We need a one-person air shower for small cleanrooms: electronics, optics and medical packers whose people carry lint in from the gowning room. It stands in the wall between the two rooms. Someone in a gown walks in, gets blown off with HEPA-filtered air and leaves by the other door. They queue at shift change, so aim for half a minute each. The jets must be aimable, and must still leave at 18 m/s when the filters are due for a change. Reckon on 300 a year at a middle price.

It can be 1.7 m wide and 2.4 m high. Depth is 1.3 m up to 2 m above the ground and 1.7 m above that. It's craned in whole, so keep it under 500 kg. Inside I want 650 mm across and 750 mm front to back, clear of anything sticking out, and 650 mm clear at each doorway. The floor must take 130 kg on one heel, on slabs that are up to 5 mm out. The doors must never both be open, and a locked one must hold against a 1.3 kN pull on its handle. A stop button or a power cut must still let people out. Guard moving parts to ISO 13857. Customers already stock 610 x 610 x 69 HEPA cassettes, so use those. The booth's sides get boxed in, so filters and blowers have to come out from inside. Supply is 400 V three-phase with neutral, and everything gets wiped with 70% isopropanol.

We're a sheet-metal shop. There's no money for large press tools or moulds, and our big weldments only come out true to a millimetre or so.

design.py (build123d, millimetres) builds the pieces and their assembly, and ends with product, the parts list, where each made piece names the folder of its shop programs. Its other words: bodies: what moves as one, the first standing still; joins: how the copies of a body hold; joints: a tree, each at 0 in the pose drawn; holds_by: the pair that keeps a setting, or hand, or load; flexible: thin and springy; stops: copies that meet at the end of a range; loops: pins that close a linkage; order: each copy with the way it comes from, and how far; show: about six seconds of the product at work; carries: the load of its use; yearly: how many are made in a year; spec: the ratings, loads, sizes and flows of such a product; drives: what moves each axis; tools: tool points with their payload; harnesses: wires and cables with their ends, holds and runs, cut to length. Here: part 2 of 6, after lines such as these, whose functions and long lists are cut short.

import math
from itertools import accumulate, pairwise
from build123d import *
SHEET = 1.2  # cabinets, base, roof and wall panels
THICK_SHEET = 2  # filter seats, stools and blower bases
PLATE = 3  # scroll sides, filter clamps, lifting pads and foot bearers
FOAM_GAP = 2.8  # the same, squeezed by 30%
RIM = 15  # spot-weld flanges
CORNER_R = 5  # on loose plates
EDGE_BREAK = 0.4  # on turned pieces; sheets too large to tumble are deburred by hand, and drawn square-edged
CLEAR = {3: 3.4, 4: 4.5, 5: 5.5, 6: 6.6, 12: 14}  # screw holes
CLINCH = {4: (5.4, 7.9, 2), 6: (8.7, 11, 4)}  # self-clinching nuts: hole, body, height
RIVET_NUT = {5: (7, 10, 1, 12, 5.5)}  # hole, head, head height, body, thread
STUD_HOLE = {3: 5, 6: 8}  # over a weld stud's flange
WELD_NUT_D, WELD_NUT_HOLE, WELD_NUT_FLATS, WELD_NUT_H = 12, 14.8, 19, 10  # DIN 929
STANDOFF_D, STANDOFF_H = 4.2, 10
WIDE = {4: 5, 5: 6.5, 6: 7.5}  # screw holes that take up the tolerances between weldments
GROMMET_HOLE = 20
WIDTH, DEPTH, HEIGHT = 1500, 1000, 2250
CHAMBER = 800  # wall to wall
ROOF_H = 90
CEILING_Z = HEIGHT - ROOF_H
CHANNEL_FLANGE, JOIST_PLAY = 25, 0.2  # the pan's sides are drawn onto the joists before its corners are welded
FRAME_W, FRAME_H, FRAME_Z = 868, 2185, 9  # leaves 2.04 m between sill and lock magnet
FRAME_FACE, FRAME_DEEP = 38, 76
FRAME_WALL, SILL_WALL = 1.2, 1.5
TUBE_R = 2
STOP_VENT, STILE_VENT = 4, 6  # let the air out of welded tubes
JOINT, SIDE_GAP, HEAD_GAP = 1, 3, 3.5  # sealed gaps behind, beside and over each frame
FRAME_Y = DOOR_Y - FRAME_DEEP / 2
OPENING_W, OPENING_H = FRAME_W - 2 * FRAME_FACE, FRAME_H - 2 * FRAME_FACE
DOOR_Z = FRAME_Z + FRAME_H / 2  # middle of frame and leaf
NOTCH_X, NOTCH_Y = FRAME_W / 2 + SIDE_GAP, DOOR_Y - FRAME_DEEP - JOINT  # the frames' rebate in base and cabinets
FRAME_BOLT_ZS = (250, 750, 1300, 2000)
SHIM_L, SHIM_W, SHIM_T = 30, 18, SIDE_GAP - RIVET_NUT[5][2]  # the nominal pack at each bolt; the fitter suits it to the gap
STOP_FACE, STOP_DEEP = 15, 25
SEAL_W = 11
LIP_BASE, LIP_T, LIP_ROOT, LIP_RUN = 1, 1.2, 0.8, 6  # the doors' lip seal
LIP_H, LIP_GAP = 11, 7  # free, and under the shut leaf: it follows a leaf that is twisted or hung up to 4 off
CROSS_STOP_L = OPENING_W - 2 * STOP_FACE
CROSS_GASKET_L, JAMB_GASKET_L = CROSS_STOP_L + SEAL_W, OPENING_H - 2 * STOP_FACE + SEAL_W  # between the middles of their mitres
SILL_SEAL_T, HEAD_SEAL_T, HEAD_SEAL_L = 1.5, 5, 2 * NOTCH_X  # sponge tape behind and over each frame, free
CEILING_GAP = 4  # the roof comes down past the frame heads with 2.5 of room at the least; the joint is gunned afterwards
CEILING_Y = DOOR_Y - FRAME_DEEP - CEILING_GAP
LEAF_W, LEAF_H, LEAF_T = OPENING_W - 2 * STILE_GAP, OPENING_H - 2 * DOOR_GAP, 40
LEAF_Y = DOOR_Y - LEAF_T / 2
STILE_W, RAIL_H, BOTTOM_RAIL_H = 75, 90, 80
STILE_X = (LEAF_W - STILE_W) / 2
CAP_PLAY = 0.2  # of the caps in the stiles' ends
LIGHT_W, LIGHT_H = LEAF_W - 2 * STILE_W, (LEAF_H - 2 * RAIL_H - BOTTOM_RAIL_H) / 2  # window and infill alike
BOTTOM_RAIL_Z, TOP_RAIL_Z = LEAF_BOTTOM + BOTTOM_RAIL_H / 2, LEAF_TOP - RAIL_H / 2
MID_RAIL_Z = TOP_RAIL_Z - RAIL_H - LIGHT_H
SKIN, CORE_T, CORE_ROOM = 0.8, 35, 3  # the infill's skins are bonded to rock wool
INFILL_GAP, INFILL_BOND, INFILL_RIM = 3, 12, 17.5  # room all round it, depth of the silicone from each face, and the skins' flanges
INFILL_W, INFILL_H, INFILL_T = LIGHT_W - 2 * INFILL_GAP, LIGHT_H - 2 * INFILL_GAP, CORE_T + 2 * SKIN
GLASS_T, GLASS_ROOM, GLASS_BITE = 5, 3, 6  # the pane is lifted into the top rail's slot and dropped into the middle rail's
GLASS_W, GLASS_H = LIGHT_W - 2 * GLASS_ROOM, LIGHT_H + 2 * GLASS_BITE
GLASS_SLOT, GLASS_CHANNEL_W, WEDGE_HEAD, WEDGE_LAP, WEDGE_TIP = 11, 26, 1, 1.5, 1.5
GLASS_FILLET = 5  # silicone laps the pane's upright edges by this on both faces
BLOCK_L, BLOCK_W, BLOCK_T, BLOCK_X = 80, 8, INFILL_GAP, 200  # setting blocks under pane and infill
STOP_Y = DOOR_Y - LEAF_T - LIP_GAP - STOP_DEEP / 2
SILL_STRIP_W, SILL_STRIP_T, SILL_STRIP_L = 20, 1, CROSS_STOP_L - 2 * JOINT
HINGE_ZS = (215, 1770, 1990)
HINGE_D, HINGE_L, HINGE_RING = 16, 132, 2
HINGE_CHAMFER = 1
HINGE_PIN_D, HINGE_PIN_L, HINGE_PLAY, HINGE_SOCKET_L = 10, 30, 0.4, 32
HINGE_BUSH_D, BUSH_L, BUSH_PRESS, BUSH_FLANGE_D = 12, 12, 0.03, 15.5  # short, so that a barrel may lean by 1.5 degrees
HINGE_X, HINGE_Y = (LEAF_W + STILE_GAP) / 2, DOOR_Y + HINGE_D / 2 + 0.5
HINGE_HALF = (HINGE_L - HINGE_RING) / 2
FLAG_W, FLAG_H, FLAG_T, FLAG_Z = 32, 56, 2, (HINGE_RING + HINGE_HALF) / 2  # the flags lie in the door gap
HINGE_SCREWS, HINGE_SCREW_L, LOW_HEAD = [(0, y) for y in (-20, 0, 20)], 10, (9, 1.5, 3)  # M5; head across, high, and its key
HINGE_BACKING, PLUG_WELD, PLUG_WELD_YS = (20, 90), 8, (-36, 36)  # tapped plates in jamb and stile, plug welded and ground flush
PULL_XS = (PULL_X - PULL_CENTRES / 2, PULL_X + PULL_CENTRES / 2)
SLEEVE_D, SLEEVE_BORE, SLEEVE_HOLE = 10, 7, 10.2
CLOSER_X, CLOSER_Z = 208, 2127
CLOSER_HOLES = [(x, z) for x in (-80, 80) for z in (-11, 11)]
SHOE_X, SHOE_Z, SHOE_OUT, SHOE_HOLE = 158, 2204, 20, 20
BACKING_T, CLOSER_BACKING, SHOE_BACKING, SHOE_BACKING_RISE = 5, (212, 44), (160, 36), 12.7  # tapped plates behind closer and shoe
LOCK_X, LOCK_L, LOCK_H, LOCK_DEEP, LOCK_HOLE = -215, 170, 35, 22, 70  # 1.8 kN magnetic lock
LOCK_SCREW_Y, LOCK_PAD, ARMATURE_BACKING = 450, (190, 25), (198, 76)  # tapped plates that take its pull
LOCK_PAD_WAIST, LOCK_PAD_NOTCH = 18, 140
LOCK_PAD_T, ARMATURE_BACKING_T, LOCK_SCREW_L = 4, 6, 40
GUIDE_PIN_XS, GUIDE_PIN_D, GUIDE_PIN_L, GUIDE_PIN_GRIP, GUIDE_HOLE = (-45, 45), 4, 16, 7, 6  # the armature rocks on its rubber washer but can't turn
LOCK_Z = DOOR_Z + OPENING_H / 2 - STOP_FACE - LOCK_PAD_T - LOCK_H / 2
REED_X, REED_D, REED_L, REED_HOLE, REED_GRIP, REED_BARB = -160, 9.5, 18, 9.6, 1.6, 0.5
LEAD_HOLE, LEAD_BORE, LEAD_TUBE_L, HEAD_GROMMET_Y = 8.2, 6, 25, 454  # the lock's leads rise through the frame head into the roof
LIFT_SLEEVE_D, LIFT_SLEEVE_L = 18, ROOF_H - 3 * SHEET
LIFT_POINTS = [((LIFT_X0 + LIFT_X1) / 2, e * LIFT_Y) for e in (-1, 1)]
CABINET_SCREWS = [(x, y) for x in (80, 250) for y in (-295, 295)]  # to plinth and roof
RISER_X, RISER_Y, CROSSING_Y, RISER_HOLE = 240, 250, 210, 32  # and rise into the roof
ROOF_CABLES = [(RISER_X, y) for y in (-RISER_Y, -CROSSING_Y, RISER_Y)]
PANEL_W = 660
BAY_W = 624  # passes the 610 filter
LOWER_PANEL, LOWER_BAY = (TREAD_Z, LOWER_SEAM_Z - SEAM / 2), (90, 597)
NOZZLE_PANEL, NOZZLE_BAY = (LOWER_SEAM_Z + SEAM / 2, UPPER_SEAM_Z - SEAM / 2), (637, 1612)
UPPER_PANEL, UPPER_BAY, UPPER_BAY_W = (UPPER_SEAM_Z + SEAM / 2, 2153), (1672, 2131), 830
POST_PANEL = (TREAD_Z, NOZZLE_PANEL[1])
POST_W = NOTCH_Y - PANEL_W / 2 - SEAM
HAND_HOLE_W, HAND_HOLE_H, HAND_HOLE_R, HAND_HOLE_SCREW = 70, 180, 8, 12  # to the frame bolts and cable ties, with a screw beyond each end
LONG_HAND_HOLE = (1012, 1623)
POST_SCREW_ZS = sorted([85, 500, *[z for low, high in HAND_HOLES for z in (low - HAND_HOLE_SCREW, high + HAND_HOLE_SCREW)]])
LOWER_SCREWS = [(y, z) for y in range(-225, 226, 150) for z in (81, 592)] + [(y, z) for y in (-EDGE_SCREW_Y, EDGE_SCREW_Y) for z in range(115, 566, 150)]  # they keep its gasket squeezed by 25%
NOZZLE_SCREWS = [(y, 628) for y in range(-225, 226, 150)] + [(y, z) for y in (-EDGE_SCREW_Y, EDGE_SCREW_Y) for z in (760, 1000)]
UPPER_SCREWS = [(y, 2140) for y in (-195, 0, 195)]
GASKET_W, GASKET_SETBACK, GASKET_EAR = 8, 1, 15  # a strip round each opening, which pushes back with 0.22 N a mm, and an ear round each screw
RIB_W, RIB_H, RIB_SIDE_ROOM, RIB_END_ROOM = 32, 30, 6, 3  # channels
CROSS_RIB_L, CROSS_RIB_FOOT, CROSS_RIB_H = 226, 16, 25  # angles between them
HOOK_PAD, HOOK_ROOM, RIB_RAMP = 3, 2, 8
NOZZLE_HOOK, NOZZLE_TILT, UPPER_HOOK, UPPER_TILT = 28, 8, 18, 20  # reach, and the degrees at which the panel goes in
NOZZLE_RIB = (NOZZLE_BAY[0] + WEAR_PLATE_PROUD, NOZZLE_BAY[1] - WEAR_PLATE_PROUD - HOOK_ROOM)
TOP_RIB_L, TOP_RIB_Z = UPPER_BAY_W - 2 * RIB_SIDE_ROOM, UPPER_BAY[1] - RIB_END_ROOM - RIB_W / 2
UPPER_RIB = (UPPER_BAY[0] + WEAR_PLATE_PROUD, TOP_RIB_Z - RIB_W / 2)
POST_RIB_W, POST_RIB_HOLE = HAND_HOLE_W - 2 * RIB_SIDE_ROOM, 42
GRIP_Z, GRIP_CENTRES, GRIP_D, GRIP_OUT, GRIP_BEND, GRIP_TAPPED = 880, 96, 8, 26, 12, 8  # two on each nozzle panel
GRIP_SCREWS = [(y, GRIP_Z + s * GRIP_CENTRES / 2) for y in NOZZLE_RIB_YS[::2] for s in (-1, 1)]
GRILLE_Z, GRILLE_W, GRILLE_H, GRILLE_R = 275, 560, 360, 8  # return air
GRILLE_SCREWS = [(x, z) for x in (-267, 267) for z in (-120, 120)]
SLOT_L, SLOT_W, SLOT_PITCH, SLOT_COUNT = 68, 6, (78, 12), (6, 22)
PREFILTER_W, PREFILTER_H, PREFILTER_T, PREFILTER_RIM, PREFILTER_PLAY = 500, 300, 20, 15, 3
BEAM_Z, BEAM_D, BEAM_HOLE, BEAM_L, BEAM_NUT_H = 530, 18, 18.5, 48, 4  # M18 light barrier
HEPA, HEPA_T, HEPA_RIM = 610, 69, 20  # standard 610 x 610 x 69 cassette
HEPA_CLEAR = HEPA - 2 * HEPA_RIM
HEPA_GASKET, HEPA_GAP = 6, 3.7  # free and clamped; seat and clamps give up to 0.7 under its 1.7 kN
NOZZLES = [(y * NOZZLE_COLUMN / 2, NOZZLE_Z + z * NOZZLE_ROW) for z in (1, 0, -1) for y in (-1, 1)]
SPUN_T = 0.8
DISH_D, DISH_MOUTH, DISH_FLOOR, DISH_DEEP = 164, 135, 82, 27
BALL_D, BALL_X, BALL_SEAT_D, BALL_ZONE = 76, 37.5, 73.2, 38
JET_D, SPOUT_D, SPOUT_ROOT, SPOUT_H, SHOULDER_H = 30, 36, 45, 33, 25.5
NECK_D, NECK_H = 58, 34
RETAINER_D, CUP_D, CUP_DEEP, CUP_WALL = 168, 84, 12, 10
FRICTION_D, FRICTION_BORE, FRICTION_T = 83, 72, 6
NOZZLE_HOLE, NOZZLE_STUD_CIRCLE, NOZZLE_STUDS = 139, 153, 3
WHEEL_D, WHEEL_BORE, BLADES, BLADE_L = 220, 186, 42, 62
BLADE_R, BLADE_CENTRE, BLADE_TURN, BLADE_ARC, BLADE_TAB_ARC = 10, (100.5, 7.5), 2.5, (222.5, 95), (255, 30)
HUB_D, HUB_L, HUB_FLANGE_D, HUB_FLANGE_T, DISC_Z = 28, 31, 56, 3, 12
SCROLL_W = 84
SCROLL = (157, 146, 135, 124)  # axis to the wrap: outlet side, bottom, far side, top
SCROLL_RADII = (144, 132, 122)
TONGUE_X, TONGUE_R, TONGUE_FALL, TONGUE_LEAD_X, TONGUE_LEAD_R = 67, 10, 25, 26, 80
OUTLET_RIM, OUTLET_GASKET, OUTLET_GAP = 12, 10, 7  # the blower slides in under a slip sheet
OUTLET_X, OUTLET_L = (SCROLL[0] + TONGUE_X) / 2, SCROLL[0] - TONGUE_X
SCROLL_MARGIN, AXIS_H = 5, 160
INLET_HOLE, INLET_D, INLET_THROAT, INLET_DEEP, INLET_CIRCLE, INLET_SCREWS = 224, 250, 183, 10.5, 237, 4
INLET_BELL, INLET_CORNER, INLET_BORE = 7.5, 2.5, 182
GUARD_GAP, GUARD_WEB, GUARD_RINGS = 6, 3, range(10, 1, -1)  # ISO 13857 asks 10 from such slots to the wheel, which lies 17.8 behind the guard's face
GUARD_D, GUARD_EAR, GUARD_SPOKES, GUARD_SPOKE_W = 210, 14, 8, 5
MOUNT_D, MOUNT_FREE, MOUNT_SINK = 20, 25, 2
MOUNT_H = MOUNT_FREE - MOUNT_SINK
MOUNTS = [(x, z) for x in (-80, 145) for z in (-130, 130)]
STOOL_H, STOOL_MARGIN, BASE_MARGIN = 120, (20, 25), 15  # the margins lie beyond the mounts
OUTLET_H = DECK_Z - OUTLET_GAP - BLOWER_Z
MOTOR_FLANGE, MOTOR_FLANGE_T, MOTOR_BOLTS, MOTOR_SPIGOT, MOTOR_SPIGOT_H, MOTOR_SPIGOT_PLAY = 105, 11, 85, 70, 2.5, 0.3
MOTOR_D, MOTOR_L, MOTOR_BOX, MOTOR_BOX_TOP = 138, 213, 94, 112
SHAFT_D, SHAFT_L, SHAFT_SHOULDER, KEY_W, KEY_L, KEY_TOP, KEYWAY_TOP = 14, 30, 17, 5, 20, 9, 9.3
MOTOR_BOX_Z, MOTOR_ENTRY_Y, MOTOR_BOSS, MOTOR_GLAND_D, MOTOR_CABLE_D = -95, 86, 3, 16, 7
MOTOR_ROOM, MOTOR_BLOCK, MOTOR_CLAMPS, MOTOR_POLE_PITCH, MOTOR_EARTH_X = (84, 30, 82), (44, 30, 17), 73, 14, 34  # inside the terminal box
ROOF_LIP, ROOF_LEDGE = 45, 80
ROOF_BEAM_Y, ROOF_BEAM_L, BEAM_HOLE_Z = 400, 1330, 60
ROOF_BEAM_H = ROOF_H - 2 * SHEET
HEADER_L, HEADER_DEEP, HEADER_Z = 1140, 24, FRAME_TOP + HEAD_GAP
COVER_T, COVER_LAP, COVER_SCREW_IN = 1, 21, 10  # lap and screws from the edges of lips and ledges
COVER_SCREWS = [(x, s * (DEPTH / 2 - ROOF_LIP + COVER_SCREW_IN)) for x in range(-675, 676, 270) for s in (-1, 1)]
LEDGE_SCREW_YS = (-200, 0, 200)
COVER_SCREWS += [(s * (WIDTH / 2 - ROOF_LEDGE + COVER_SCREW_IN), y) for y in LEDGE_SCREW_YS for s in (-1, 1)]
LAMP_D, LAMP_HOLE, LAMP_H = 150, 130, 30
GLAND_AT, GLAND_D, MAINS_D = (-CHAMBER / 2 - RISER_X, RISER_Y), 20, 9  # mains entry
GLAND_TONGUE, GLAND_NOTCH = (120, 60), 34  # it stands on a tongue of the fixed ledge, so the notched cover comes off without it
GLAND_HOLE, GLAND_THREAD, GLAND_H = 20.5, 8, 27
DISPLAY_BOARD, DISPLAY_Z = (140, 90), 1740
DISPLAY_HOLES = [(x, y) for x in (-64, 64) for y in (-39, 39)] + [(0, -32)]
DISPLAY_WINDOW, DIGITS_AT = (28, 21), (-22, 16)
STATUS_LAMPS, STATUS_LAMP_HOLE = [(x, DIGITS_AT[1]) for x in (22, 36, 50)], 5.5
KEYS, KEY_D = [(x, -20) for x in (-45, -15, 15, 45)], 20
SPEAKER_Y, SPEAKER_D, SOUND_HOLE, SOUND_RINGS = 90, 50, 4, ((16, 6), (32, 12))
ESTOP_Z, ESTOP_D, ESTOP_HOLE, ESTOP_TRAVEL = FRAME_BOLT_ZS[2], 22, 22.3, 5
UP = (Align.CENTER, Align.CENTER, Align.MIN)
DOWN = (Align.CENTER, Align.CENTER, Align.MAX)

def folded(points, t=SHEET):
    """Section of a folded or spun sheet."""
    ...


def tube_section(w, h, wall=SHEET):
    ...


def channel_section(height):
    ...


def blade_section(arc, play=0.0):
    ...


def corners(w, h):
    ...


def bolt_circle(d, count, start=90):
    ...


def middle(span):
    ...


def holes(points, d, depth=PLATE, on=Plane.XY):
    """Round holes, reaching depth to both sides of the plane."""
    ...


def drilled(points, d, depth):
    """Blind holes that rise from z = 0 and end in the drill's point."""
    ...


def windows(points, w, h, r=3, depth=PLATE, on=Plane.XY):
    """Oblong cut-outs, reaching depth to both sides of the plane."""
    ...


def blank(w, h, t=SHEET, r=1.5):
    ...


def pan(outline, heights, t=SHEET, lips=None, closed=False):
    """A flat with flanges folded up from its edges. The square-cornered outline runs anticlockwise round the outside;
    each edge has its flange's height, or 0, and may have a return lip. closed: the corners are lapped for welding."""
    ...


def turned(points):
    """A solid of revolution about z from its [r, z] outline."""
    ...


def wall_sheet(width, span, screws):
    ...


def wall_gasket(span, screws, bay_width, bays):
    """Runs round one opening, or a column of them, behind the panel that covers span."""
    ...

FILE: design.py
def make_nozzle_panel():
    centres = [(y, z - middle(NOZZLE_PANEL)) for y, z in NOZZLES]
    with BuildPart() as panel:
        wall_sheet(PANEL_W, NOZZLE_PANEL, NOZZLE_SCREWS)
        holes(centres, NOZZLE_HOLE)
        holes([(x + u, y + v) for x, y in centres for u, v in NOZZLE_STUD_POINTS], STUD_HOLE[3])
        holes([(y, z - middle(NOZZLE_PANEL)) for y, z in GRIP_SCREWS], CLEAR[4])
    return panel.part


def make_nozzle_panel_gasket():
    with BuildPart() as gasket:
        wall_gasket(NOZZLE_PANEL, NOZZLE_SCREWS, BAY_W, [NOZZLE_BAY])
    return gasket.part


def make_lower_panel():
    grille = GRILLE_Z - middle(LOWER_PANEL)
    with BuildPart() as panel:
        wall_sheet(PANEL_W, LOWER_PANEL, LOWER_SCREWS)
        windows([(0, grille)], PREFILTER_W + PREFILTER_PLAY, PREFILTER_H + PREFILTER_PLAY, r=1)
        holes([(x, grille + y) for x, y in GRILLE_SCREWS], CLINCH[4][0])
        holes([(0, BEAM_Z - middle(LOWER_PANEL))], BEAM_HOLE)
    return panel.part


def make_lower_panel_gasket():
    with BuildPart() as gasket:
        wall_gasket(LOWER_PANEL, LOWER_SCREWS, BAY_W, [LOWER_BAY])
    return gasket.part


def make_upper_panel():
    with BuildPart() as panel:
        wall_sheet(2 * NOTCH_Y, UPPER_PANEL, UPPER_SCREWS)
    return panel.part


def make_control_panel():
    """The upper panel of the left wall, with countdown, status lamps, keys and loudspeaker."""
    level = Plane((0, DISPLAY_Z - middle(UPPER_PANEL)), x_dir=(-1, 0, 0), z_dir=(0, 0, -1))  # as seen from the chamber
    with BuildPart() as panel:
        wall_sheet(2 * NOTCH_Y, UPPER_PANEL, UPPER_SCREWS)
        windows([DIGITS_AT], *DISPLAY_WINDOW, r=1.5, on=level)
        holes(STATUS_LAMPS, STATUS_LAMP_HOLE, on=level)
        holes(KEYS, KEY_D, on=level)
        holes(DISPLAY_HOLES, STANDOFF_D, on=level)
        holes([(0, SPEAKER_Y), *[(x, SPEAKER_Y + y) for ring in SOUND_RINGS for x, y in bolt_circle(*ring)]], SOUND_HOLE, on=level)
    return panel.part


def make_upper_panel_gasket():
    with BuildPart() as gasket:
        wall_gasket(UPPER_PANEL, UPPER_SCREWS, UPPER_BAY_W, [UPPER_BAY])
    return gasket.part


def make_post_cover():
    with BuildPart() as cover:
        wall_sheet(POST_W, POST_PANEL, [(0, z) for z in POST_SCREW_ZS])
    return cover.part


def make_button_post_cover():
    with BuildPart() as cover:
        wall_sheet(POST_W, POST_PANEL, [(0, z) for z in POST_SCREW_ZS])
        holes([(0, ESTOP_Z - middle(POST_PANEL))], ESTOP_HOLE)  # IEC 60947-5-1 panel hole
    return cover.part


def make_post_gasket():
    bays = [(a + HAND_HOLE_SCREW, b - HAND_HOLE_SCREW) for a, b in pairwise(POST_SCREW_ZS)]
    with BuildPart() as gasket:
        wall_gasket(POST_PANEL, [(0, z) for z in POST_SCREW_ZS], HAND_HOLE_W, bays)
    return gasket.part


def make_cross_rib():
    """An angle along x; its leg stands on y = 0."""
    with BuildPart() as rib:
        extrude(Plane.YZ * folded([(-CROSS_RIB_FOOT, 0), (0, 0), (0, CROSS_RIB_H)]), amount=CROSS_RIB_L / 2, both=True)
    return rib.part


def channel_rib(length, width=RIB_W):
    """Lies along y, its web on the panel."""
    x = width / 2
    extrude(Plane.XZ * folded([(-x, RIB_H), (-x, 0), (x, 0), (x, RIB_H)]), amount=length / 2, both=True)


def hooked_rib(length, hook, tilt):
    """Both legs run on as hooks behind a wear plate. Only their tips bear; the throat opens so that the panel can tilt."""
    end, behind = length / 2, FOAM_GAP + 2 * SHEET
    throat = behind + (hook - HOOK_PAD) * math.tan(math.radians(tilt + 1))
    channel_rib(length)
    for x in (-RIB_W / 2, RIB_W / 2 - SHEET):
        with BuildSketch(Plane.YZ.offset(x)) as nose:
            Polygon((end, throat), (end + hook - HOOK_PAD, behind), (end + hook, behind), (end + hook, RIB_H / 2), (end + hook / 2, RIB_H), (end, RIB_H), align=None)
        extrude(nose.sketch, amount=SHEET)


def make_nozzle_panel_rib():
    """Its ramps lift the panel onto the sill plates, where it stands with its screw holes in line."""
    length = NOZZLE_RIB[1] - NOZZLE_RIB[0]
    with BuildPart() as rib:
        hooked_rib(length, NOZZLE_HOOK, NOZZLE_TILT)
        with BuildSketch(Plane.YZ) as ramp:
            Polygon((-length / 2, RIB_RAMP), (RIB_RAMP - length / 2, RIB_H), (-length / 2, RIB_H), align=None)
        extrude(ramp.sketch, amount=RIB_W / 2, both=True, mode=Mode.SUBTRACT)
        holes([(0, z - middle(NOZZLE_RIB)) for _, z in GRIP_SCREWS[:2]], WIDE[4])
    return rib.part


def make_upper_panel_rib():
    """Unscrewed, the panel is tipped out by its gasket and leans on these hooks, its top edge free to grip."""
    with BuildPart() as rib:
        hooked_rib(UPPER_RIB[1] - UPPER_RIB[0], UPPER_HOOK, UPPER_TILT)
    return rib.part


def make_top_rib():
    with BuildPart() as rib:
        channel_rib(TOP_RIB_L)
    return rib.part


def make_short_post_rib():
    with BuildPart() as rib:
        channel_rib(HAND_HOLE_H - 2 * RIB_END_ROOM, POST_RIB_W)
    return rib.part


def make_long_post_rib():
    with BuildPart() as rib:
        channel_rib(LONG_HAND_HOLE[1] - LONG_HAND_HOLE[0] - 2 * RIB_END_ROOM, POST_RIB_W)
        holes([(0, ESTOP_Z - middle(LONG_HAND_HOLE))], POST_RIB_HOLE)  # round the stop button's nut
    return rib.part


def make_panel_grip():
    with BuildPart() as grip:
        holes(pull_bar(GRIP_CENTRES, GRIP_OUT, GRIP_BEND, GRIP_D), 4, GRIP_TAPPED)
    return grip.part


def make_prefilter_pocket():
    room = PREFILTER_PLAY + 2 * SHEET
    with BuildPart() as pocket:
        pan(corners(PREFILTER_W + room, PREFILTER_H + room), [PREFILTER_T] * 4, closed=True)
        windows([(0, 0)], PREFILTER_W - 2 * PREFILTER_RIM, PREFILTER_H - 2 * PREFILTER_RIM)
    return pocket.part


def make_return_grille():
    with BuildPart() as grille:
        with BuildSketch():
            RectangleRounded(GRILLE_W, GRILLE_H, GRILLE_R)
            with GridLocations(*SLOT_PITCH, *SLOT_COUNT):
                SlotOverall(SLOT_L, SLOT_W, mode=Mode.SUBTRACT)
        extrude(amount=SHEET)
        holes(GRILLE_SCREWS, CLEAR[4])
    return grille.part


# ================================================================ nozzles: z into the cabinet
NOZZLE_STUD_POINTS = bolt_circle(NOZZLE_STUD_CIRCLE, NOZZLE_STUDS)
BALL_APEX, BALL_SLOPE = BALL_D / 2 / math.cos(math.radians(BALL_ZONE)), math.tan(math.radians(BALL_ZONE))
CUP_R, CUP_FLOOR = CUP_D / 2, BALL_X + CUP_DEEP - SHEET
DISH_PROFILE = [(BALL_SEAT_D / 2, DISH_DEEP - SPUN_T), (DISH_FLOOR / 2, DISH_DEEP - SPUN_T, 3), (DISH_MOUTH / 2, -SPUN_T, 2), (DISH_D / 2, -SPUN_T)]
BALL_PROFILE = [
    (JET_D / 2, -SPOUT_H), (SPOUT_D / 2, -SPOUT_H, 2), (SPOUT_ROOT / 2, -SHOULDER_H, 3), (BALL_APEX - SHOULDER_H * BALL_SLOPE, -SHOULDER_H, 2),
    (BALL_APEX, 0, BALL_D / 2 - SPUN_T), (NECK_D / 2, (BALL_APEX - NECK_D / 2) / BALL_SLOPE, 2), (NECK_D / 2, NECK_H),
]
RETAINER_PROFILE = [(BALL_SEAT_D / 2, CUP_FLOOR), (CUP_R, CUP_FLOOR, 1.6), (CUP_R, CUP_FLOOR - CUP_WALL, 3), (NOZZLE_HOLE / 2, 0, 2), (RETAINER_D / 2, 0)]


def make_nozzle_dish():
    with BuildPart() as dish:
        revolve(Plane.XZ * folded(DISH_PROFILE, SPUN_T), Axis.Z)
    return dish.part


def make_nozzle_ball():
    """Spout, spherical zone and inlet neck, about the ball's centre."""
    with BuildPart() as ball:
        revolve(Plane.XZ * folded(BALL_PROFILE, SPUN_T), Axis.Z)
    return ball.part


def make_nozzle_retainer():
    with BuildPart() as retainer:
        revolve(Plane.XZ * folded(RETAINER_PROFILE, SPUN_T), Axis.Z)
        holes(NOZZLE_STUD_POINTS, CLEAR[3])
    return retainer.part


def make_friction_ring():
    with BuildPart() as ring:
        Cylinder(FRICTION_D / 2, FRICTION_T, align=UP)
        Hole(FRICTION_BORE / 2)
    return ring.part


# ================================================================ blower
MOTOR_BOLT_POINTS = bolt_circle(MOTOR_BOLTS, 4, 45)
MOTOR_ENTRY = Location((MOTOR_BOX / 2 + MOTOR_BOSS, MOTOR_ENTRY_Y, MOTOR_BOX_Z), (0, 90, 0))
INLET_SCREW_POINTS = bolt_circle(INLET_CIRCLE, INLET_SCREWS, 45)
BLADE_PLACES = [Rot(0, 0, 360 * k / BLADES) * Pos(*BLADE_CENTRE) * Rot(0, 0, BLADE_TURN) for k in range(BLADES)]


def scroll_side():
    right, _, left, top = (size + SCROLL_MARGIN for size in SCROLL)
    neck, high = TONGUE_X - SCROLL_MARGIN, OUTLET_H - PLATE
    with BuildSketch() as outline:
        Polygon((-left, -AXIS_H), (right, -AXIS_H), (right, high), (neck, high), (neck, top), (-left, top), align=None)
        fillet(outline.vertices().sort_by_distance((-left, top))[0], SCROLL_RADII[2] + SCROLL_MARGIN)
        fillet(outline.vertices().sort_by_distance((neck, top))[0], TONGUE_R)
    extrude(outline.sketch, amount=PLATE)


def make_scroll_motor_side():
    with BuildPart() as side:
        scroll_side()
        holes([(0, 0)], MOTOR_SPIGOT + MOTOR_SPIGOT_PLAY)  # IEC 60072 flange FT85
        holes(MOTOR_BOLT_POINTS, CLEAR[6])
    return side.part


def make_scroll_inlet_side():
    with BuildPart() as side:
        scroll_side()
        holes([(0, 0)], INLET_HOLE)
        holes(INLET_SCREW_POINTS, 3)  # tapped M3
    return side.part


def make_scroll_wrap():
    right, bottom, left, top = SCROLL
    high = OUTLET_H - PLATE
    tongue = top - (TONGUE_X - TONGUE_LEAD_X) * math.tan(math.radians(TONGUE_FALL))
    inside = [
        (right, high), (right, -bottom, SCROLL_RADII[0]), (-left, -bottom, SCROLL_RADII[1]), (-left, top, SCROLL_RADII[2]),
        (TONGUE_LEAD_X, top, TONGUE_LEAD_R), (TONGUE_X, tongue, TONGUE_R), (TONGUE_X, high),
    ]
    with BuildPart() as wrap:
        extrude(folded(inside), amount=SCROLL_W, dir=(0, 0, 1))
    return wrap.part


def outlet_frame(t, rim):
    blank(OUTLET_L + 2 * rim, SCROLL_W + 2 * rim, t, CORNER_R)
    windows([(0, 0)], OUTLET_L, SCROLL_W, r=1.5, depth=t)


def make_outlet_flange():
    with BuildPart() as flange:
        outlet_frame(PLATE, OUTLET_RIM)
    return flange.part


def make_outlet_gasket():
    with BuildPart() as gasket:
        outlet_frame(OUTLET_GASKET, GASKET_W)
    return gasket.part


def make_blower_base():
    """Lies level; its y runs toward the motor."""
    feet = [(x, -z) for x, z in MOUNTS]
    x0, x1, y0, y1 = -SCROLL[2] - 2 * SCROLL_MARGIN, SCROLL[0] + 2 * SCROLL_MARGIN, feet[1][1] - BASE_MARGIN, feet[0][1] + BASE_MARGIN
    with BuildPart() as base:
        pan([(x0, y0), (x1, y0), (x1, y1), (x0, y1)], [0, CHANNEL_FLANGE] * 2, THICK_SHEET)
        holes(feet, CLEAR[6])
    return base.part


def make_inlet_ring():
    """A bell mouth: a spun cup with its bottom cut out."""
    throat = INLET_THROAT / 2
    with BuildPart() as ring:
        revolve(Plane.XZ * folded([(INLET_D / 2, SHEET), (throat, SHEET, INLET_BELL), (throat, -INLET_DEEP, INLET_CORNER), (throat / 2, -INLET_DEEP)]), Axis.Z)
        Hole(INLET_BORE / 2)
        holes(INLET_SCREW_POINTS, CLEAR[3])
    return ring.part


def make_inlet_guard():
    """A finger's 50 N on the longest span stress it to 90 MPa."""
    with BuildPart() as guard:
        with BuildSketch():
            Circle(GUARD_D / 2)
            with PolarLocations(0, INLET_SCREWS // 2, 45, 180):
                SlotOverall(INLET_D, GUARD_EAR)
        extrude(amount=PLATE)
        with BuildSketch():
            for ring in GUARD_RINGS:
                Circle(ring * (GUARD_GAP + GUARD_WEB) + GUARD_GAP / 2)
                Circle(ring * (GUARD_GAP + GUARD_WEB) - GUARD_GAP / 2, mode=Mode.SUBTRACT)
            with PolarLocations(0, GUARD_SPOKES // 2, 0, 180):
                Rectangle(INLET_D, GUARD_SPOKE_W, mode=Mode.SUBTRACT)
        extrude(amount=PLATE, mode=Mode.SUBTRACT)
        holes(INLET_SCREW_POINTS, CLEAR[3])
    return guard.part


def wheel_plate(bore):
    Cylinder(WHEEL_D / 2, SHEET, align=UP)
    holes([(0, 0)], bore)
    slot = blade_section(BLADE_TAB_ARC, play=0.1)
    extrude([(place * slot).face() for place in BLADE_PLACES], amount=SHEET, both=True, mode=Mode.SUBTRACT)


def make_impeller_disc():
    with BuildPart() as disc:
        wheel_plate(HUB_D + 0.2)
    return disc.part


def make_impeller_ring():
    with BuildPart() as ring:
        wheel_plate(WHEEL_BORE)
    return ring.part


def make_impeller_vane():
    """Forward curved, with a tab at each end."""
    with BuildPart() as vane:
        extrude(blade_section(BLADE_ARC), amount=BLADE_L / 2, both=True)
        extrude(blade_section(BLADE_TAB_ARC), amount=BLADE_L / 2 + SHEET, both=True)
    return vane.part


def make_impeller_hub():
    with BuildPart() as hub:
        Cylinder(HUB_D / 2, HUB_L, align=UP)
        with Locations((0, 0, DISC_Z)):
            Cylinder(HUB_FLANGE_D / 2, HUB_FLANGE_T, align=DOWN)
        Hole(SHAFT_D / 2)
        ends = hub.edges().filter_by(GeomType.CIRCLE).group_by(Axis.Z)
        chamfer(ends[0] + ends[-1], EDGE_BREAK)
        Box(KEYWAY_TOP, KEY_W, HUB_L, align=(Align.MIN, Align.CENTER, Align.MIN), mode=Mode.SUBTRACT)  # DIN 6885 keyway
    return hub.part


def make_motor_housing():
    front, back = -0.19 * MOTOR_D - MOTOR_FLANGE_T, -MOTOR_L + 0.4 * MOTOR_D
    with BuildPart() as housing:
        with BuildSketch(Plane.XY.offset(front)):
            Circle(MOTOR_D * 0.44)
            with PolarLocations(MOTOR_D * 0.45, 36):
                Rectangle(MOTOR_D * 0.1, MOTOR_D * 0.018)
            Circle(MOTOR_D / 2, mode=Mode.INTERSECT)
        extrude(amount=back - front)
        with Locations((0, 0, front)):
            Cylinder(MOTOR_D * 0.48, MOTOR_D * 0.12, align=DOWN)  # end shield
            Cylinder(MOTOR_FLANGE / 2, -front, align=UP)
        Cylinder(MOTOR_SPIGOT / 2, MOTOR_SPIGOT_H, align=UP)
        with Locations((0, MOTOR_BOX_TOP - 1, MOTOR_BOX_Z)):
            Box(MOTOR_BOX, MOTOR_BOX_TOP - MOTOR_D * 0.4, MOTOR_BOX, align=(Align.CENTER, Align.MAX, Align.CENTER))  # terminal box
        with Locations((0, MOTOR_BOX_TOP - 4, MOTOR_BOX_Z)):
            Box(MOTOR_BOX + 4, 8, MOTOR_BOX + 4)
        with Locations(MOTOR_ENTRY):
            Cylinder(MOTOR_GLAND_D / 2 + 4, MOTOR_BOSS, align=DOWN)
            Cylinder(MOTOR_GLAND_D / 2, GLAND_THREAD, align=DOWN, mode=Mode.SUBTRACT)  # tapped M16 x 1.5
            with Locations((0, 0, -GLAND_THREAD)):
                Box(*MOTOR_ROOM, align=DOWN, mode=Mode.SUBTRACT)
            with Locations((MOTOR_EARTH_X, 0, -MOTOR_CLAMPS)):
                Box(MOTOR_ROOM[0] - 2 * MOTOR_EARTH_X, *MOTOR_BLOCK[1:], align=DOWN)  # earth clamp's boss
        holes(MOTOR_BOLT_POINTS, 6, MOTOR_FLANGE_T)
        holes([(0, 0)], SHAFT_D + 0.2, MOTOR_L)
        holes([(0, 0)], SHAFT_SHOULDER + 0.2, MOTOR_FLANGE_T)
        holes([(0, 0)], MOTOR_SPIGOT - 20, MOTOR_SPIGOT_H)
    return housing.part


def make_motor_terminal_block():
    """U1, V1 and W1, linked in star."""
    with BuildPart() as block:
        Box(*MOTOR_BLOCK, align=DOWN)
    return block.part


def make_motor_cowl():
    with BuildPart() as cowl:
        with Locations((0, 0, -MOTOR_L)):
            Cylinder(MOTOR_D / 2, MOTOR_D * 0.4, align=UP)
        fillet(cowl.edges().group_by(Axis.Z)[0], MOTOR_D * 0.05)
        with Locations((0, 0, 3 - MOTOR_L)):
            Cylinder(MOTOR_D * 0.47, MOTOR_D, align=UP, mode=Mode.SUBTRACT)
        with BuildSketch(Plane.XY.offset(-MOTOR_L)):
            for k in (0.36, 0.3, 0.24, 0.18, 0.12):
                Circle(MOTOR_D * (k + 0.018))
                Circle(MOTOR_D * (k - 0.018), mode=Mode.SUBTRACT)
            with PolarLocations(0, 3):
                Rectangle(MOTOR_D, MOTOR_D * 0.04, mode=Mode.SUBTRACT)
        extrude(amount=4, mode=Mode.SUBTRACT)  # air grille
    return cowl.part

def make_motor_shaft():
    with BuildPart() as shaft:
        with Locations((0, 0, SHAFT_L)):
            Cylinder(SHAFT_D / 2, SHAFT_L + MOTOR_L - 0.1 * MOTOR_D, align=DOWN)
        chamfer(shaft.edges().group_by(Axis.Z)[-1], 0.7)
        Cylinder(SHAFT_SHOULDER / 2, MOTOR_FLANGE_T - 0.2, align=DOWN)
        with Locations((0, KEY_TOP, SHAFT_L / 2)):
            Box(KEY_W, KEY_W, KEY_L, align=(Align.CENTER, Align.MAX, Align.CENTER))
        holes([(0, 0)], 5, 12.5, Plane.XY.offset(SHAFT_L))
        with Locations((0, 0, -MOTOR_L + 0.2 * MOTOR_D)):
            Cylinder(MOTOR_D * 0.1, MOTOR_D * 0.16)  # cooling fan
            with PolarLocations(MOTOR_D * 0.22, 7):
                Box(MOTOR_D * 0.28, 3, MOTOR_D * 0.16)
    return shaft.part


def make_mount_stud_plate():
    with BuildPart() as plate:
        Cylinder(MOUNT_D / 2, 2, align=UP)
        Cylinder(3, 18, align=DOWN)
    return plate.part


def make_mount_rubber():
    with BuildPart() as rubber:
        turned([(0, 2), (MOUNT_D / 2, 2), (MOUNT_D / 2, MOUNT_H - 2), (5, MOUNT_H - 2), (5, MOUNT_H - 8), (0, MOUNT_H - 8)])
    return rubber.part


def make_mount_nut_plate():
    with BuildPart() as plate:
        with Locations((0, 0, MOUNT_H)):
            Cylinder(MOUNT_D / 2, 2, align=DOWN)
            Cylinder(5, 8, align=DOWN)
            Hole(3, 7)
    return plate.part


# ================================================================ filters
def filter_frame(w, h, t, rim):
    Box(w, h, t, align=UP)
    with Locations((0, 0, t / 2)):
        Box(w - 2, h - 2, t - 2, mode=Mode.SUBTRACT)
        Box(w - 2 * rim, h - 2 * rim, t, mode=Mode.SUBTRACT)


def make_hepa_frame():
    with BuildPart() as frame:
        filter_frame(HEPA, HEPA, HEPA_T, HEPA_RIM)
    return frame.part


def make_hepa_media():
    """Pleated glass-fibre pack in its potting."""
    pleats = 38
    pitch, deep = HEPA_CLEAR / pleats, HEPA_T - 2
    with BuildPart() as media:
        Box(HEPA - 2, HEPA - 2, deep)
        with BuildSketch(Plane.XZ):
            for way, count in ((1, pleats), (-1, pleats - 1)):
                with GridLocations(pitch, 0, count, 1):
                    Polygon((-way * (pitch / 2 - 1), way * deep / 2), (0, way * (2 - deep / 2)), (way * (pitch / 2 - 1), way * deep / 2), align=None)
        extrude(amount=HEPA_CLEAR / 2, both=True, mode=Mode.SUBTRACT)
    return media.part


def make_hepa_gasket():
    with BuildPart() as gasket:
        blank(HEPA - 2, HEPA - 2, HEPA_GASKET)
        windows([(0, 0)], HEPA_CLEAR + 4, HEPA_CLEAR + 4, depth=HEPA_GASKET)
    return gasket.part


def make_prefilter_frame():
    with BuildPart() as frame:
        filter_frame(PREFILTER_W, PREFILTER_H, PREFILTER_T, PREFILTER_RIM)
    return frame.part


def make_prefilter_mat():
    with BuildPart() as mat:
        Box(PREFILTER_W - 2, PREFILTER_H - 2, PREFILTER_T - 2)
    return mat.part


# ================================================================ roof
def in_both_cabinets(points):
    return [(s * (CHAMBER / 2 + x), s * y) for s in (-1, 1) for x, y in points]


def make_roof_pan():
    with BuildPart() as roof:
        pan(corners(WIDTH, DEPTH), [ROOF_H - SHEET] * 4, lips=[ROOF_LIP, 0] * 2, closed=True)
        with Locations((0, -DEPTH / 2), (0, DEPTH / 2)):  # over the frame heads
            Box(2 * NOTCH_X, DEPTH - 2 * CEILING_Y, HEADER_Z - CEILING_Z, align=UP, mode=Mode.SUBTRACT)
        holes([(0, 0)], LAMP_HOLE)
        holes(COVER_SCREWS, CLINCH[4][0], on=Plane.XY.offset(ROOF_H - SHEET))
        holes(in_both_cabinets(CABINET_SCREWS), WIDE[6])
        holes(in_both_cabinets(ROOF_CABLES), RISER_HOLE)
        holes(in_both_cabinets(LIFT_POINTS), CLEAR[WELD_NUT_D], ROOF_H)
        holes([(SHOE_X + s * SHOE_HOLE, SHOE_Z - CEILING_Z) for s in (-1, 1)], CLEAR[5], DEPTH, Plane.XZ)
    return roof.part


def roof_ledge():
    """Spot-welded inside each end of the pan, level with its lips."""
    extrude(Plane.XZ * folded([(0, -RIM), (0, 0), (SHEET - ROOF_LEDGE, 0)]), amount=DEPTH / 2 - ROOF_LIP - JOINT, both=True)
    holes([(SHEET - ROOF_LEDGE + COVER_SCREW_IN, y) for y in LEDGE_SCREW_YS], CLINCH[4][0])


def make_roof_ledge():
    with BuildPart() as ledge:
        roof_ledge()
    return ledge.part


def make_gland_ledge():
    with BuildPart() as ledge:
        roof_ledge()
        with BuildSketch():
            with Locations((SHEET - ROOF_LEDGE, -GLAND_AT[1])):
                RectangleRounded(*GLAND_TONGUE, CORNER_R)
        extrude(amount=-SHEET)
        holes([(SHEET - WIDTH / 2 - GLAND_AT[0], -GLAND_AT[1])], GLAND_HOLE)
    return ledge.part


def make_door_header():
    """Closes the roof's wall and lip to a box over each door. Its underside is the head seal's seat; 280 N at the closer's shoe stress the box to 35 MPa."""
    high = HEIGHT - 2 * SHEET - HEADER_Z
    with BuildPart() as header:
        extrude(Plane.YZ * folded([(0, 0), (HEADER_DEEP, 0), (HEADER_DEEP, high), (HEADER_DEEP - RIM, high)]), amount=HEADER_L / 2, both=True)
    return header.part


def make_ceiling_angle():
    """Stiffens the ceiling's edge behind a frame head, and gives the joint its flank."""
    with BuildPart() as angle:
        extrude(Plane.YZ * folded([(-RIM, 0), (0, 0), (0, RIM)]), amount=NOTCH_X, both=True)
    return angle.part


def make_lifting_sleeve():
    """Stands between the roof's floor and lip, so that an eye bolt can be drawn tight on its collar."""
    with BuildPart() as sleeve:
        Cylinder(LIFT_SLEEVE_D / 2, LIFT_SLEEVE_L)
        Hole(CLEAR[WELD_NUT_D] / 2)
    return sleeve.part


def make_lifting_plug():
    r = CLEAR[WELD_NUT_D] / 2
    with BuildPart() as plug:
        turned([(0, 2), (r + 2, 2), (r + 3, 0), (r + 0.2, 0), (r + 0.2, -6), (r - 1, -9), (0, -9)])
    return plug.part


def make_roof_beam():
    with BuildPart() as beam:
        extrude(Plane.YZ * channel_section(ROOF_BEAM_H), amount=ROOF_BEAM_L / 2, both=True)
        holes([(LOCK_X, BEAM_HOLE_Z)], GROMMET_HOLE, on=Plane.XZ)
    return beam.part


def make_roof_cover():
    with BuildPart() as cover:
        blank(WIDTH - 2 * (ROOF_LEDGE - COVER_LAP), DEPTH - 2 * (ROOF_LIP - COVER_LAP), COVER_T, CORNER_R)
        with BuildSketch():
            SlotCenterPoint((-WIDTH / 2, GLAND_AT[1]), GLAND_AT, GLAND_NOTCH)
        extrude(amount=COVER_T, mode=Mode.SUBTRACT)
        holes(COVER_SCREWS, WIDE[4])
        holes(in_both_cabinets(LIFT_POINTS), CLEAR[WELD_NUT_D])
    return cover.part


def make_shoe_backing():
    with BuildPart() as backing:
        blank(*SHOE_BACKING, BACKING_T)
        holes([(s * SHOE_HOLE, -SHOE_BACKING_RISE) for s in (-1, 1)], 5, BACKING_T)  # tapped M5
    return backing.part


# ================================================================ door frames: end is -1 at the entry, 1 at the exit
def mitred_tube(length, wall=FRAME_WALL):
    """Frame tube along x, its long side up."""
    extrude(Plane.YZ * tube_section(FRAME_DEEP, FRAME_FACE, wall), amount=length / 2, both=True)
    with BuildSketch(Plane.XZ) as outline:
        Trapezoid(length, FRAME_FACE, 45, rotation=180)
    extrude(outline.sketch, amount=FRAME_DEEP, both=True, mode=Mode.INTERSECT)


def jamb_tube():
    mitred_tube(FRAME_H)
    holes([(z - DOOR_Z, 0) for z in FRAME_BOLT_ZS], RIVET_NUT[5][0], on=Plane.XY.offset(FRAME_FACE / 2))


def hinge_holes(face, rise):
    """For the screws and plug welds of three flags, along the y of a tube's face."""
    flags = [z + rise - DOOR_Z for z in HINGE_ZS]
    holes([(x, flag + y) for flag in flags for x, y in HINGE_SCREWS], CLEAR[5], on=face)
    holes([(0, flag + y) for flag in flags for y in PLUG_WELD_YS], PLUG_WELD, on=face)


def make_frame_jamb():
    with BuildPart() as jamb:
        jamb_tube()
    return jamb.part


def hinge_jamb(end):
    with BuildPart() as jamb:
        jamb_tube()
        hinge_holes(Plane((0, end * (FRAME_Y - LEAF_Y), -FRAME_FACE / 2), x_dir=(0, -1, 0)), -FLAG_Z)
    return jamb.part


def make_entry_hinge_jamb():
    return hinge_jamb(-1)


def make_exit_hinge_jamb():
    return hinge_jamb(1)


def make_frame_sill():
    with BuildPart() as sill:
        mitred_tube(FRAME_W, SILL_WALL)
    return sill.part


def frame_head(end):
    with BuildPart() as head:
        mitred_tube(FRAME_W)
        under = Plane.XY.offset(-FRAME_FACE / 2)
        holes([(REED_X, end * (LEAF_Y - FRAME_Y))], REED_HOLE, on=under)
        holes([(LOCK_X, end * (LOCK_SCREW_Y - FRAME_Y))], LEAD_HOLE, on=under)
        holes([(LOCK_X, end * (HEAD_GROMMET_Y - FRAME_Y))], GROMMET_HOLE, on=Plane.XY.offset(FRAME_FACE / 2))
    return head.part


def make_entry_frame_head():
    return frame_head(-1)


def make_exit_frame_head():
    return frame_head(1)


def stop_tube(length):
    extrude(Plane.YZ * tube_section(STOP_DEEP, STOP_FACE), amount=length / 2, both=True)
    holes([(0, 0)], STOP_VENT, on=Plane.XY.offset(STOP_FACE / 2))  # toward the frame


def make_jamb_stop():
    with BuildPart() as stop:
        stop_tube(OPENING_H)
    return stop.part


def make_sill_stop():
    with BuildPart() as stop:
        stop_tube(CROSS_STOP_L)
    return stop.part


def make_sill_strip():
    """Black, to show the step against the steel."""
    with BuildPart() as strip:
        blank(SILL_STRIP_L, SILL_STRIP_W, SILL_STRIP_T)
    return strip.part


def head_stop(end):
    y = end * (LOCK_SCREW_Y - STOP_Y)
    with BuildPart() as stop:
        stop_tube(CROSS_STOP_L)
        holes([(LOCK_X + s * LOCK_HOLE, y) for s in (-1, 1)], CLEAR[5], on=Plane.XY.offset(-STOP_FACE / 2))
        holes([(LOCK_X, y)], LEAD_HOLE, STOP_FACE)
    return stop.part


def make_entry_head_stop():
    return head_stop(-1)


def make_exit_head_stop():
    return head_stop(1)


def make_lock_pad():
    """Its notch, toward the leaf, ends 1.4 behind the pole face. The armature passes only under the stop, with 5 of room, of which its play takes 1.4."""
    with BuildPart() as pad:
        with BuildSketch():
            with Locations((0, (LOCK_PAD[1] - LOCK_PAD_WAIST) / 2)):
                RectangleRounded(*LOCK_PAD, TUBE_R)
            with Locations((0, LOCK_PAD_WAIST)):
                RectangleRounded(LOCK_PAD_NOTCH, LOCK_PAD_WAIST, TUBE_R, mode=Mode.SUBTRACT)
        extrude(amount=LOCK_PAD_T)
        holes([(0, 0)], LEAD_HOLE, LOCK_PAD_T)
        holes([(s * LOCK_HOLE, 0) for s in (-1, 1)], 4, LOCK_PAD_T)  # tapped M4
    return pad.part


LIP_SECTION = [
    (-SEAL_W / 2, 0), (SEAL_W / 2, 0), (SEAL_W / 2, LIP_BASE + LIP_T), (SEAL_W / 2 - LIP_RUN, LIP_H), (SEAL_W / 2 - LIP_RUN, LIP_H - LIP_T),
    (SEAL_W / 2 - LIP_ROOT, LIP_BASE + LIP_T), (SEAL_W / 2 - LIP_ROOT, LIP_BASE), (-SEAL_W / 2, LIP_BASE),
]


def lip_seal(length):
    """A mitred V of EPDM along x. Its lip leans away from the doorway, toward -y, as the leaf's hinge edge wipes it.
    About 2 N a metre bend it: 5 N m of the closer's 13."""
    with BuildPart() as seal:
        with BuildSketch(Plane.YZ):
            Polygon(*LIP_SECTION, align=None)
        extrude(amount=(length + SEAL_W) / 2, both=True)
        with BuildSketch():
            Trapezoid(length + SEAL_W, SEAL_W, 45)
        extrude(amount=LIP_H, mode=Mode.INTERSECT)
    return seal.part


def make_jamb_gasket():
    return lip_seal(JAMB_GASKET_L)


def make_cross_gasket():
    return lip_seal(CROSS_GASKET_L)


def sponge_tape(length, t):
    with BuildPart() as tape:
        Box(SEAL_W, length, t, align=UP)
    return tape.part


def make_joint_seal():
    """Silicone, gunned into the gap beside a jamb once the frame is bolted."""
    with BuildPart() as bead:
        Box(SEAL_W, FRAME_H, SIDE_GAP, align=UP)
    return bead.part


def make_ceiling_seal():
    """Silicone, gunned between a frame head and the ceiling's angle once the roof is screwed down."""
    with BuildPart() as bead:
        Box(2 * NOTCH_X, CEILING_GAP, SEAL_W, align=UP)
    return bead.part


def make_frame_shim():
    """Hangs on a frame bolt, between its rivet nut and the cabinet; x is up."""
    with BuildPart() as shim:
        blank(SHIM_L, SHIM_W, SHIM_T)
        with BuildSketch():
            SlotCenterPoint((-SHIM_L / 2, 0), (0, 0), CLEAR[5])
        extrude(amount=SHIM_T, mode=Mode.SUBTRACT)
    return shim.part


def make_head_seal():
    return sponge_tape(HEAD_SEAL_L, HEAD_SEAL_T)


def make_sill_seal():
    """Shuts the gap between a frame and the floor, by which air could pass the airlock. The frame is pushed onto it before its screws are tightened."""
    return sponge_tape(HEAD_SEAL_L, SILL_SEAL_T)


# ================================================================ door leaves
def stile(way):
    """Upright tube; way points to the rails, which vent into it."""
    extrude(tube_section(STILE_W, LEAF_T), amount=LEAF_H / 2, both=True)
    holes([(0, z - DOOR_Z) for z in (BOTTOM_RAIL_Z, MID_RAIL_Z, TOP_RAIL_Z)], STILE_VENT, on=Plane.YZ.offset(way * STILE_W / 2))


def make_hinge_stile():
    with BuildPart() as upright:
        stile(-1)
        hinge_holes(Plane.YZ.offset(STILE_W / 2), FLAG_Z)
    return upright.part


def make_lock_stile():
    with BuildPart() as upright:
        stile(1)
        holes([(PULL_XS[0] + STILE_X, MID_RAIL_Z - DOOR_Z)], SLEEVE_HOLE, LEAF_T, Plane.XZ)
    return upright.part


def make_stile_cap():
    with BuildPart() as cap:
        blank(STILE_W - 2 * SHEET - CAP_PLAY, LEAF_T - 2 * SHEET - CAP_PLAY, r=1)
    return cap.part


def rail(height):
    extrude(Plane.YZ * tube_section(LEAF_T, height), amount=LIGHT_W / 2, both=True)


def glass_slot(side):
    """Along a rail's top (1) or bottom (-1) wall."""
    with Locations((0, 0, side * RAIL_H / 2)):
        Box(LIGHT_W, GLASS_SLOT, 4 * SHEET, mode=Mode.SUBTRACT)


def make_bottom_rail():
    with BuildPart() as bottom:
        rail(BOTTOM_RAIL_H)
    return bottom.part


def make_middle_rail():
    with BuildPart() as mid:
        rail(RAIL_H)
        glass_slot(1)
        holes([(PULL_XS[1], 0)], SLEEVE_HOLE, LEAF_T, Plane.XZ)
    return mid.part


def top_rail(end):
    with BuildPart() as top:
        rail(RAIL_H)
        glass_slot(-1)
        holes([(CLOSER_X + x, CLOSER_Z + z - TOP_RAIL_Z) for x, z in CLOSER_HOLES], CLEAR[5], on=Plane.XZ.offset(-end * LEAF_T / 2))
        holes([(LOCK_X, LOCK_Z - TOP_RAIL_Z)], CLEAR[6], on=Plane.XZ.offset(end * LEAF_T / 2))
        holes([(LOCK_X + x, LOCK_Z - TOP_RAIL_Z) for x in GUIDE_PIN_XS], GUIDE_HOLE, on=Plane.XZ.offset(end * LEAF_T / 2))
        holes([(REED_X, 0)], REED_HOLE, on=Plane.XY.offset(RAIL_H / 2))
    return top.part


def make_entry_top_rail():
    return top_rail(-1)


def make_exit_top_rail():
    return top_rail(1)


def make_closer_backing():
    with BuildPart() as backing:
        blank(*CLOSER_BACKING, BACKING_T)
        holes(CLOSER_HOLES, 5, BACKING_T)  # tapped M5
    return backing.part


def make_armature_backing():
    with BuildPart() as backing:
        blank(*ARMATURE_BACKING, ARMATURE_BACKING_T)
        holes([(0, LOCK_Z - TOP_RAIL_Z)], 6, ARMATURE_BACKING_T)  # tapped M6
        holes([(x, LOCK_Z - TOP_RAIL_Z) for x in GUIDE_PIN_XS], GUIDE_HOLE, ARMATURE_BACKING_T)
    return backing.part


def make_infill_pan():
    with BuildPart() as infill:
        pan(corners(INFILL_W, INFILL_H), [INFILL_RIM] * 4, SKIN, closed=True)
    return infill.part


def make_infill_core():
    with BuildPart() as core:
        Box(INFILL_W - 2 * CORE_ROOM, INFILL_H - 2 * CORE_ROOM, CORE_T)
    return core.part


def make_infill_seal():
    """Structural silicone, gunned all round the infill and struck flush. A kick of 2 kN shears the two beads with 0.03 MPa."""
    with BuildPart() as bead:
        Box(LIGHT_W, LIGHT_H, INFILL_BOND, align=UP)
        Box(INFILL_W, INFILL_H, INFILL_BOND, align=UP, mode=Mode.SUBTRACT)
    return bead.part


def make_window_pane():
    with BuildPart() as pane:
        Box(GLASS_W, GLASS_H, GLASS_T)
    return pane.part


def make_glass_channel():
    """Lies under the middle rail's slot and carries the pane; the rail's top is z = 0."""
    y, floor = GLASS_CHANNEL_W / 2, -GLASS_BITE - BLOCK_T - SHEET
    with BuildPart() as channel:
        extrude(Plane.YZ * folded([(-y, -SHEET), (-y, floor), (y, floor), (y, -SHEET)]), amount=GLASS_W / 2 + 1, both=True)
    return channel.part


def make_setting_block():
    with BuildPart() as block:
        Box(BLOCK_L, BLOCK_W, BLOCK_T)
    return block.part


WEDGE_W = (GLASS_SLOT - GLASS_T) / 2
WEDGE_SECTION = [(0, -GLASS_BITE + 1), (WEDGE_TIP, -GLASS_BITE + 1), (WEDGE_W, -2 * SHEET), (WEDGE_W, 0), (WEDGE_W + WEDGE_LAP, 0), (WEDGE_W + WEDGE_LAP, WEDGE_HEAD), (0, WEDGE_HEAD)]


def make_glazing_wedge():
    """Bedded in sealant between the pane, at y = 0, and the edge of a rail's slot."""
    with BuildPart() as wedge:
        with BuildSketch(Plane.YZ):
            Polygon(*WEDGE_SECTION, align=None)
        extrude(amount=LIGHT_W / 2, both=True)
    return wedge.part


def make_pane_edge_seal():
    """Clear silicone, gunned between the wedged pane and the stile, at x = 0, and tooled to a fillet on both faces."""
    lap, face = GLASS_ROOM + GLASS_FILLET, GLASS_T / 2
    with BuildPart() as seal:
        Box(GLASS_ROOM, GLASS_H, GLASS_T, align=(Align.MIN, Align.CENTER, Align.CENTER))
        with BuildSketch(Plane.XZ):
            Polygon((0, face), (lap, face), (lap, face + WEDGE_HEAD), (0, face + GLASS_FILLET), align=None)
            mirror(about=Plane.XZ)
        extrude(amount=LIGHT_H / 2 - WEDGE_HEAD, both=True)
    return seal.part


def make_hinge_pin():
    """Lower barrel; the origin is the middle of the hinge."""
    with BuildPart() as pin:
        with Locations((0, 0, -HINGE_RING / 2)):
            Cylinder(HINGE_D / 2, HINGE_HALF, align=DOWN)
            Cylinder((HINGE_PIN_D - HINGE_PLAY) / 2, HINGE_PIN_L, align=UP)
        ends = pin.edges().filter_by(GeomType.CIRCLE).sort_by(Axis.Z)
        chamfer([ends[0], ends[-1]], HINGE_CHAMFER)
    return pin.part


def make_hinge_socket():
    with BuildPart() as socket:
        with Locations((0, 0, HINGE_RING / 2)):
            Cylinder(HINGE_D / 2, HINGE_HALF, align=UP)
        drilled([(0, 0, HINGE_RING / 2)], HINGE_BUSH_D, HINGE_SOCKET_L)
        chamfer(socket.edges().filter_by(GeomType.CIRCLE).sort_by(Axis.Z)[-1], HINGE_CHAMFER)
        chamfer(socket.edges().filter_by(GeomType.CIRCLE).group_by(Axis.Z)[0], EDGE_BREAK)
    return socket.part


def make_hinge_bush():
    """The flange carries the leaf's weight."""
    with BuildPart() as bush:
        Cylinder(BUSH_FLANGE_D / 2, HINGE_RING)
        Cylinder((HINGE_BUSH_D + BUSH_PRESS) / 2, HINGE_RING / 2 + BUSH_L, align=UP)
        chamfer(bush.edges().filter_by(GeomType.CIRCLE).sort_by(Axis.Z)[-1], EDGE_BREAK)
        Hole(HINGE_PIN_D / 2)
        chamfer(bush.edges().filter_by(GeomType.CIRCLE).group_by(Axis.Z)[0], EDGE_BREAK)
    return bush.part


def make_hinge_flag():
    with BuildPart() as flag:
        with BuildSketch():
            with Locations((HINGE_Y - (HINGE_D + FLAG_W) / 2 - LEAF_Y, 0)):
                RectangleRounded(FLAG_W, FLAG_H, 1)
        extrude(amount=FLAG_T)
        holes(HINGE_SCREWS, WIDE[5])
    return flag.part
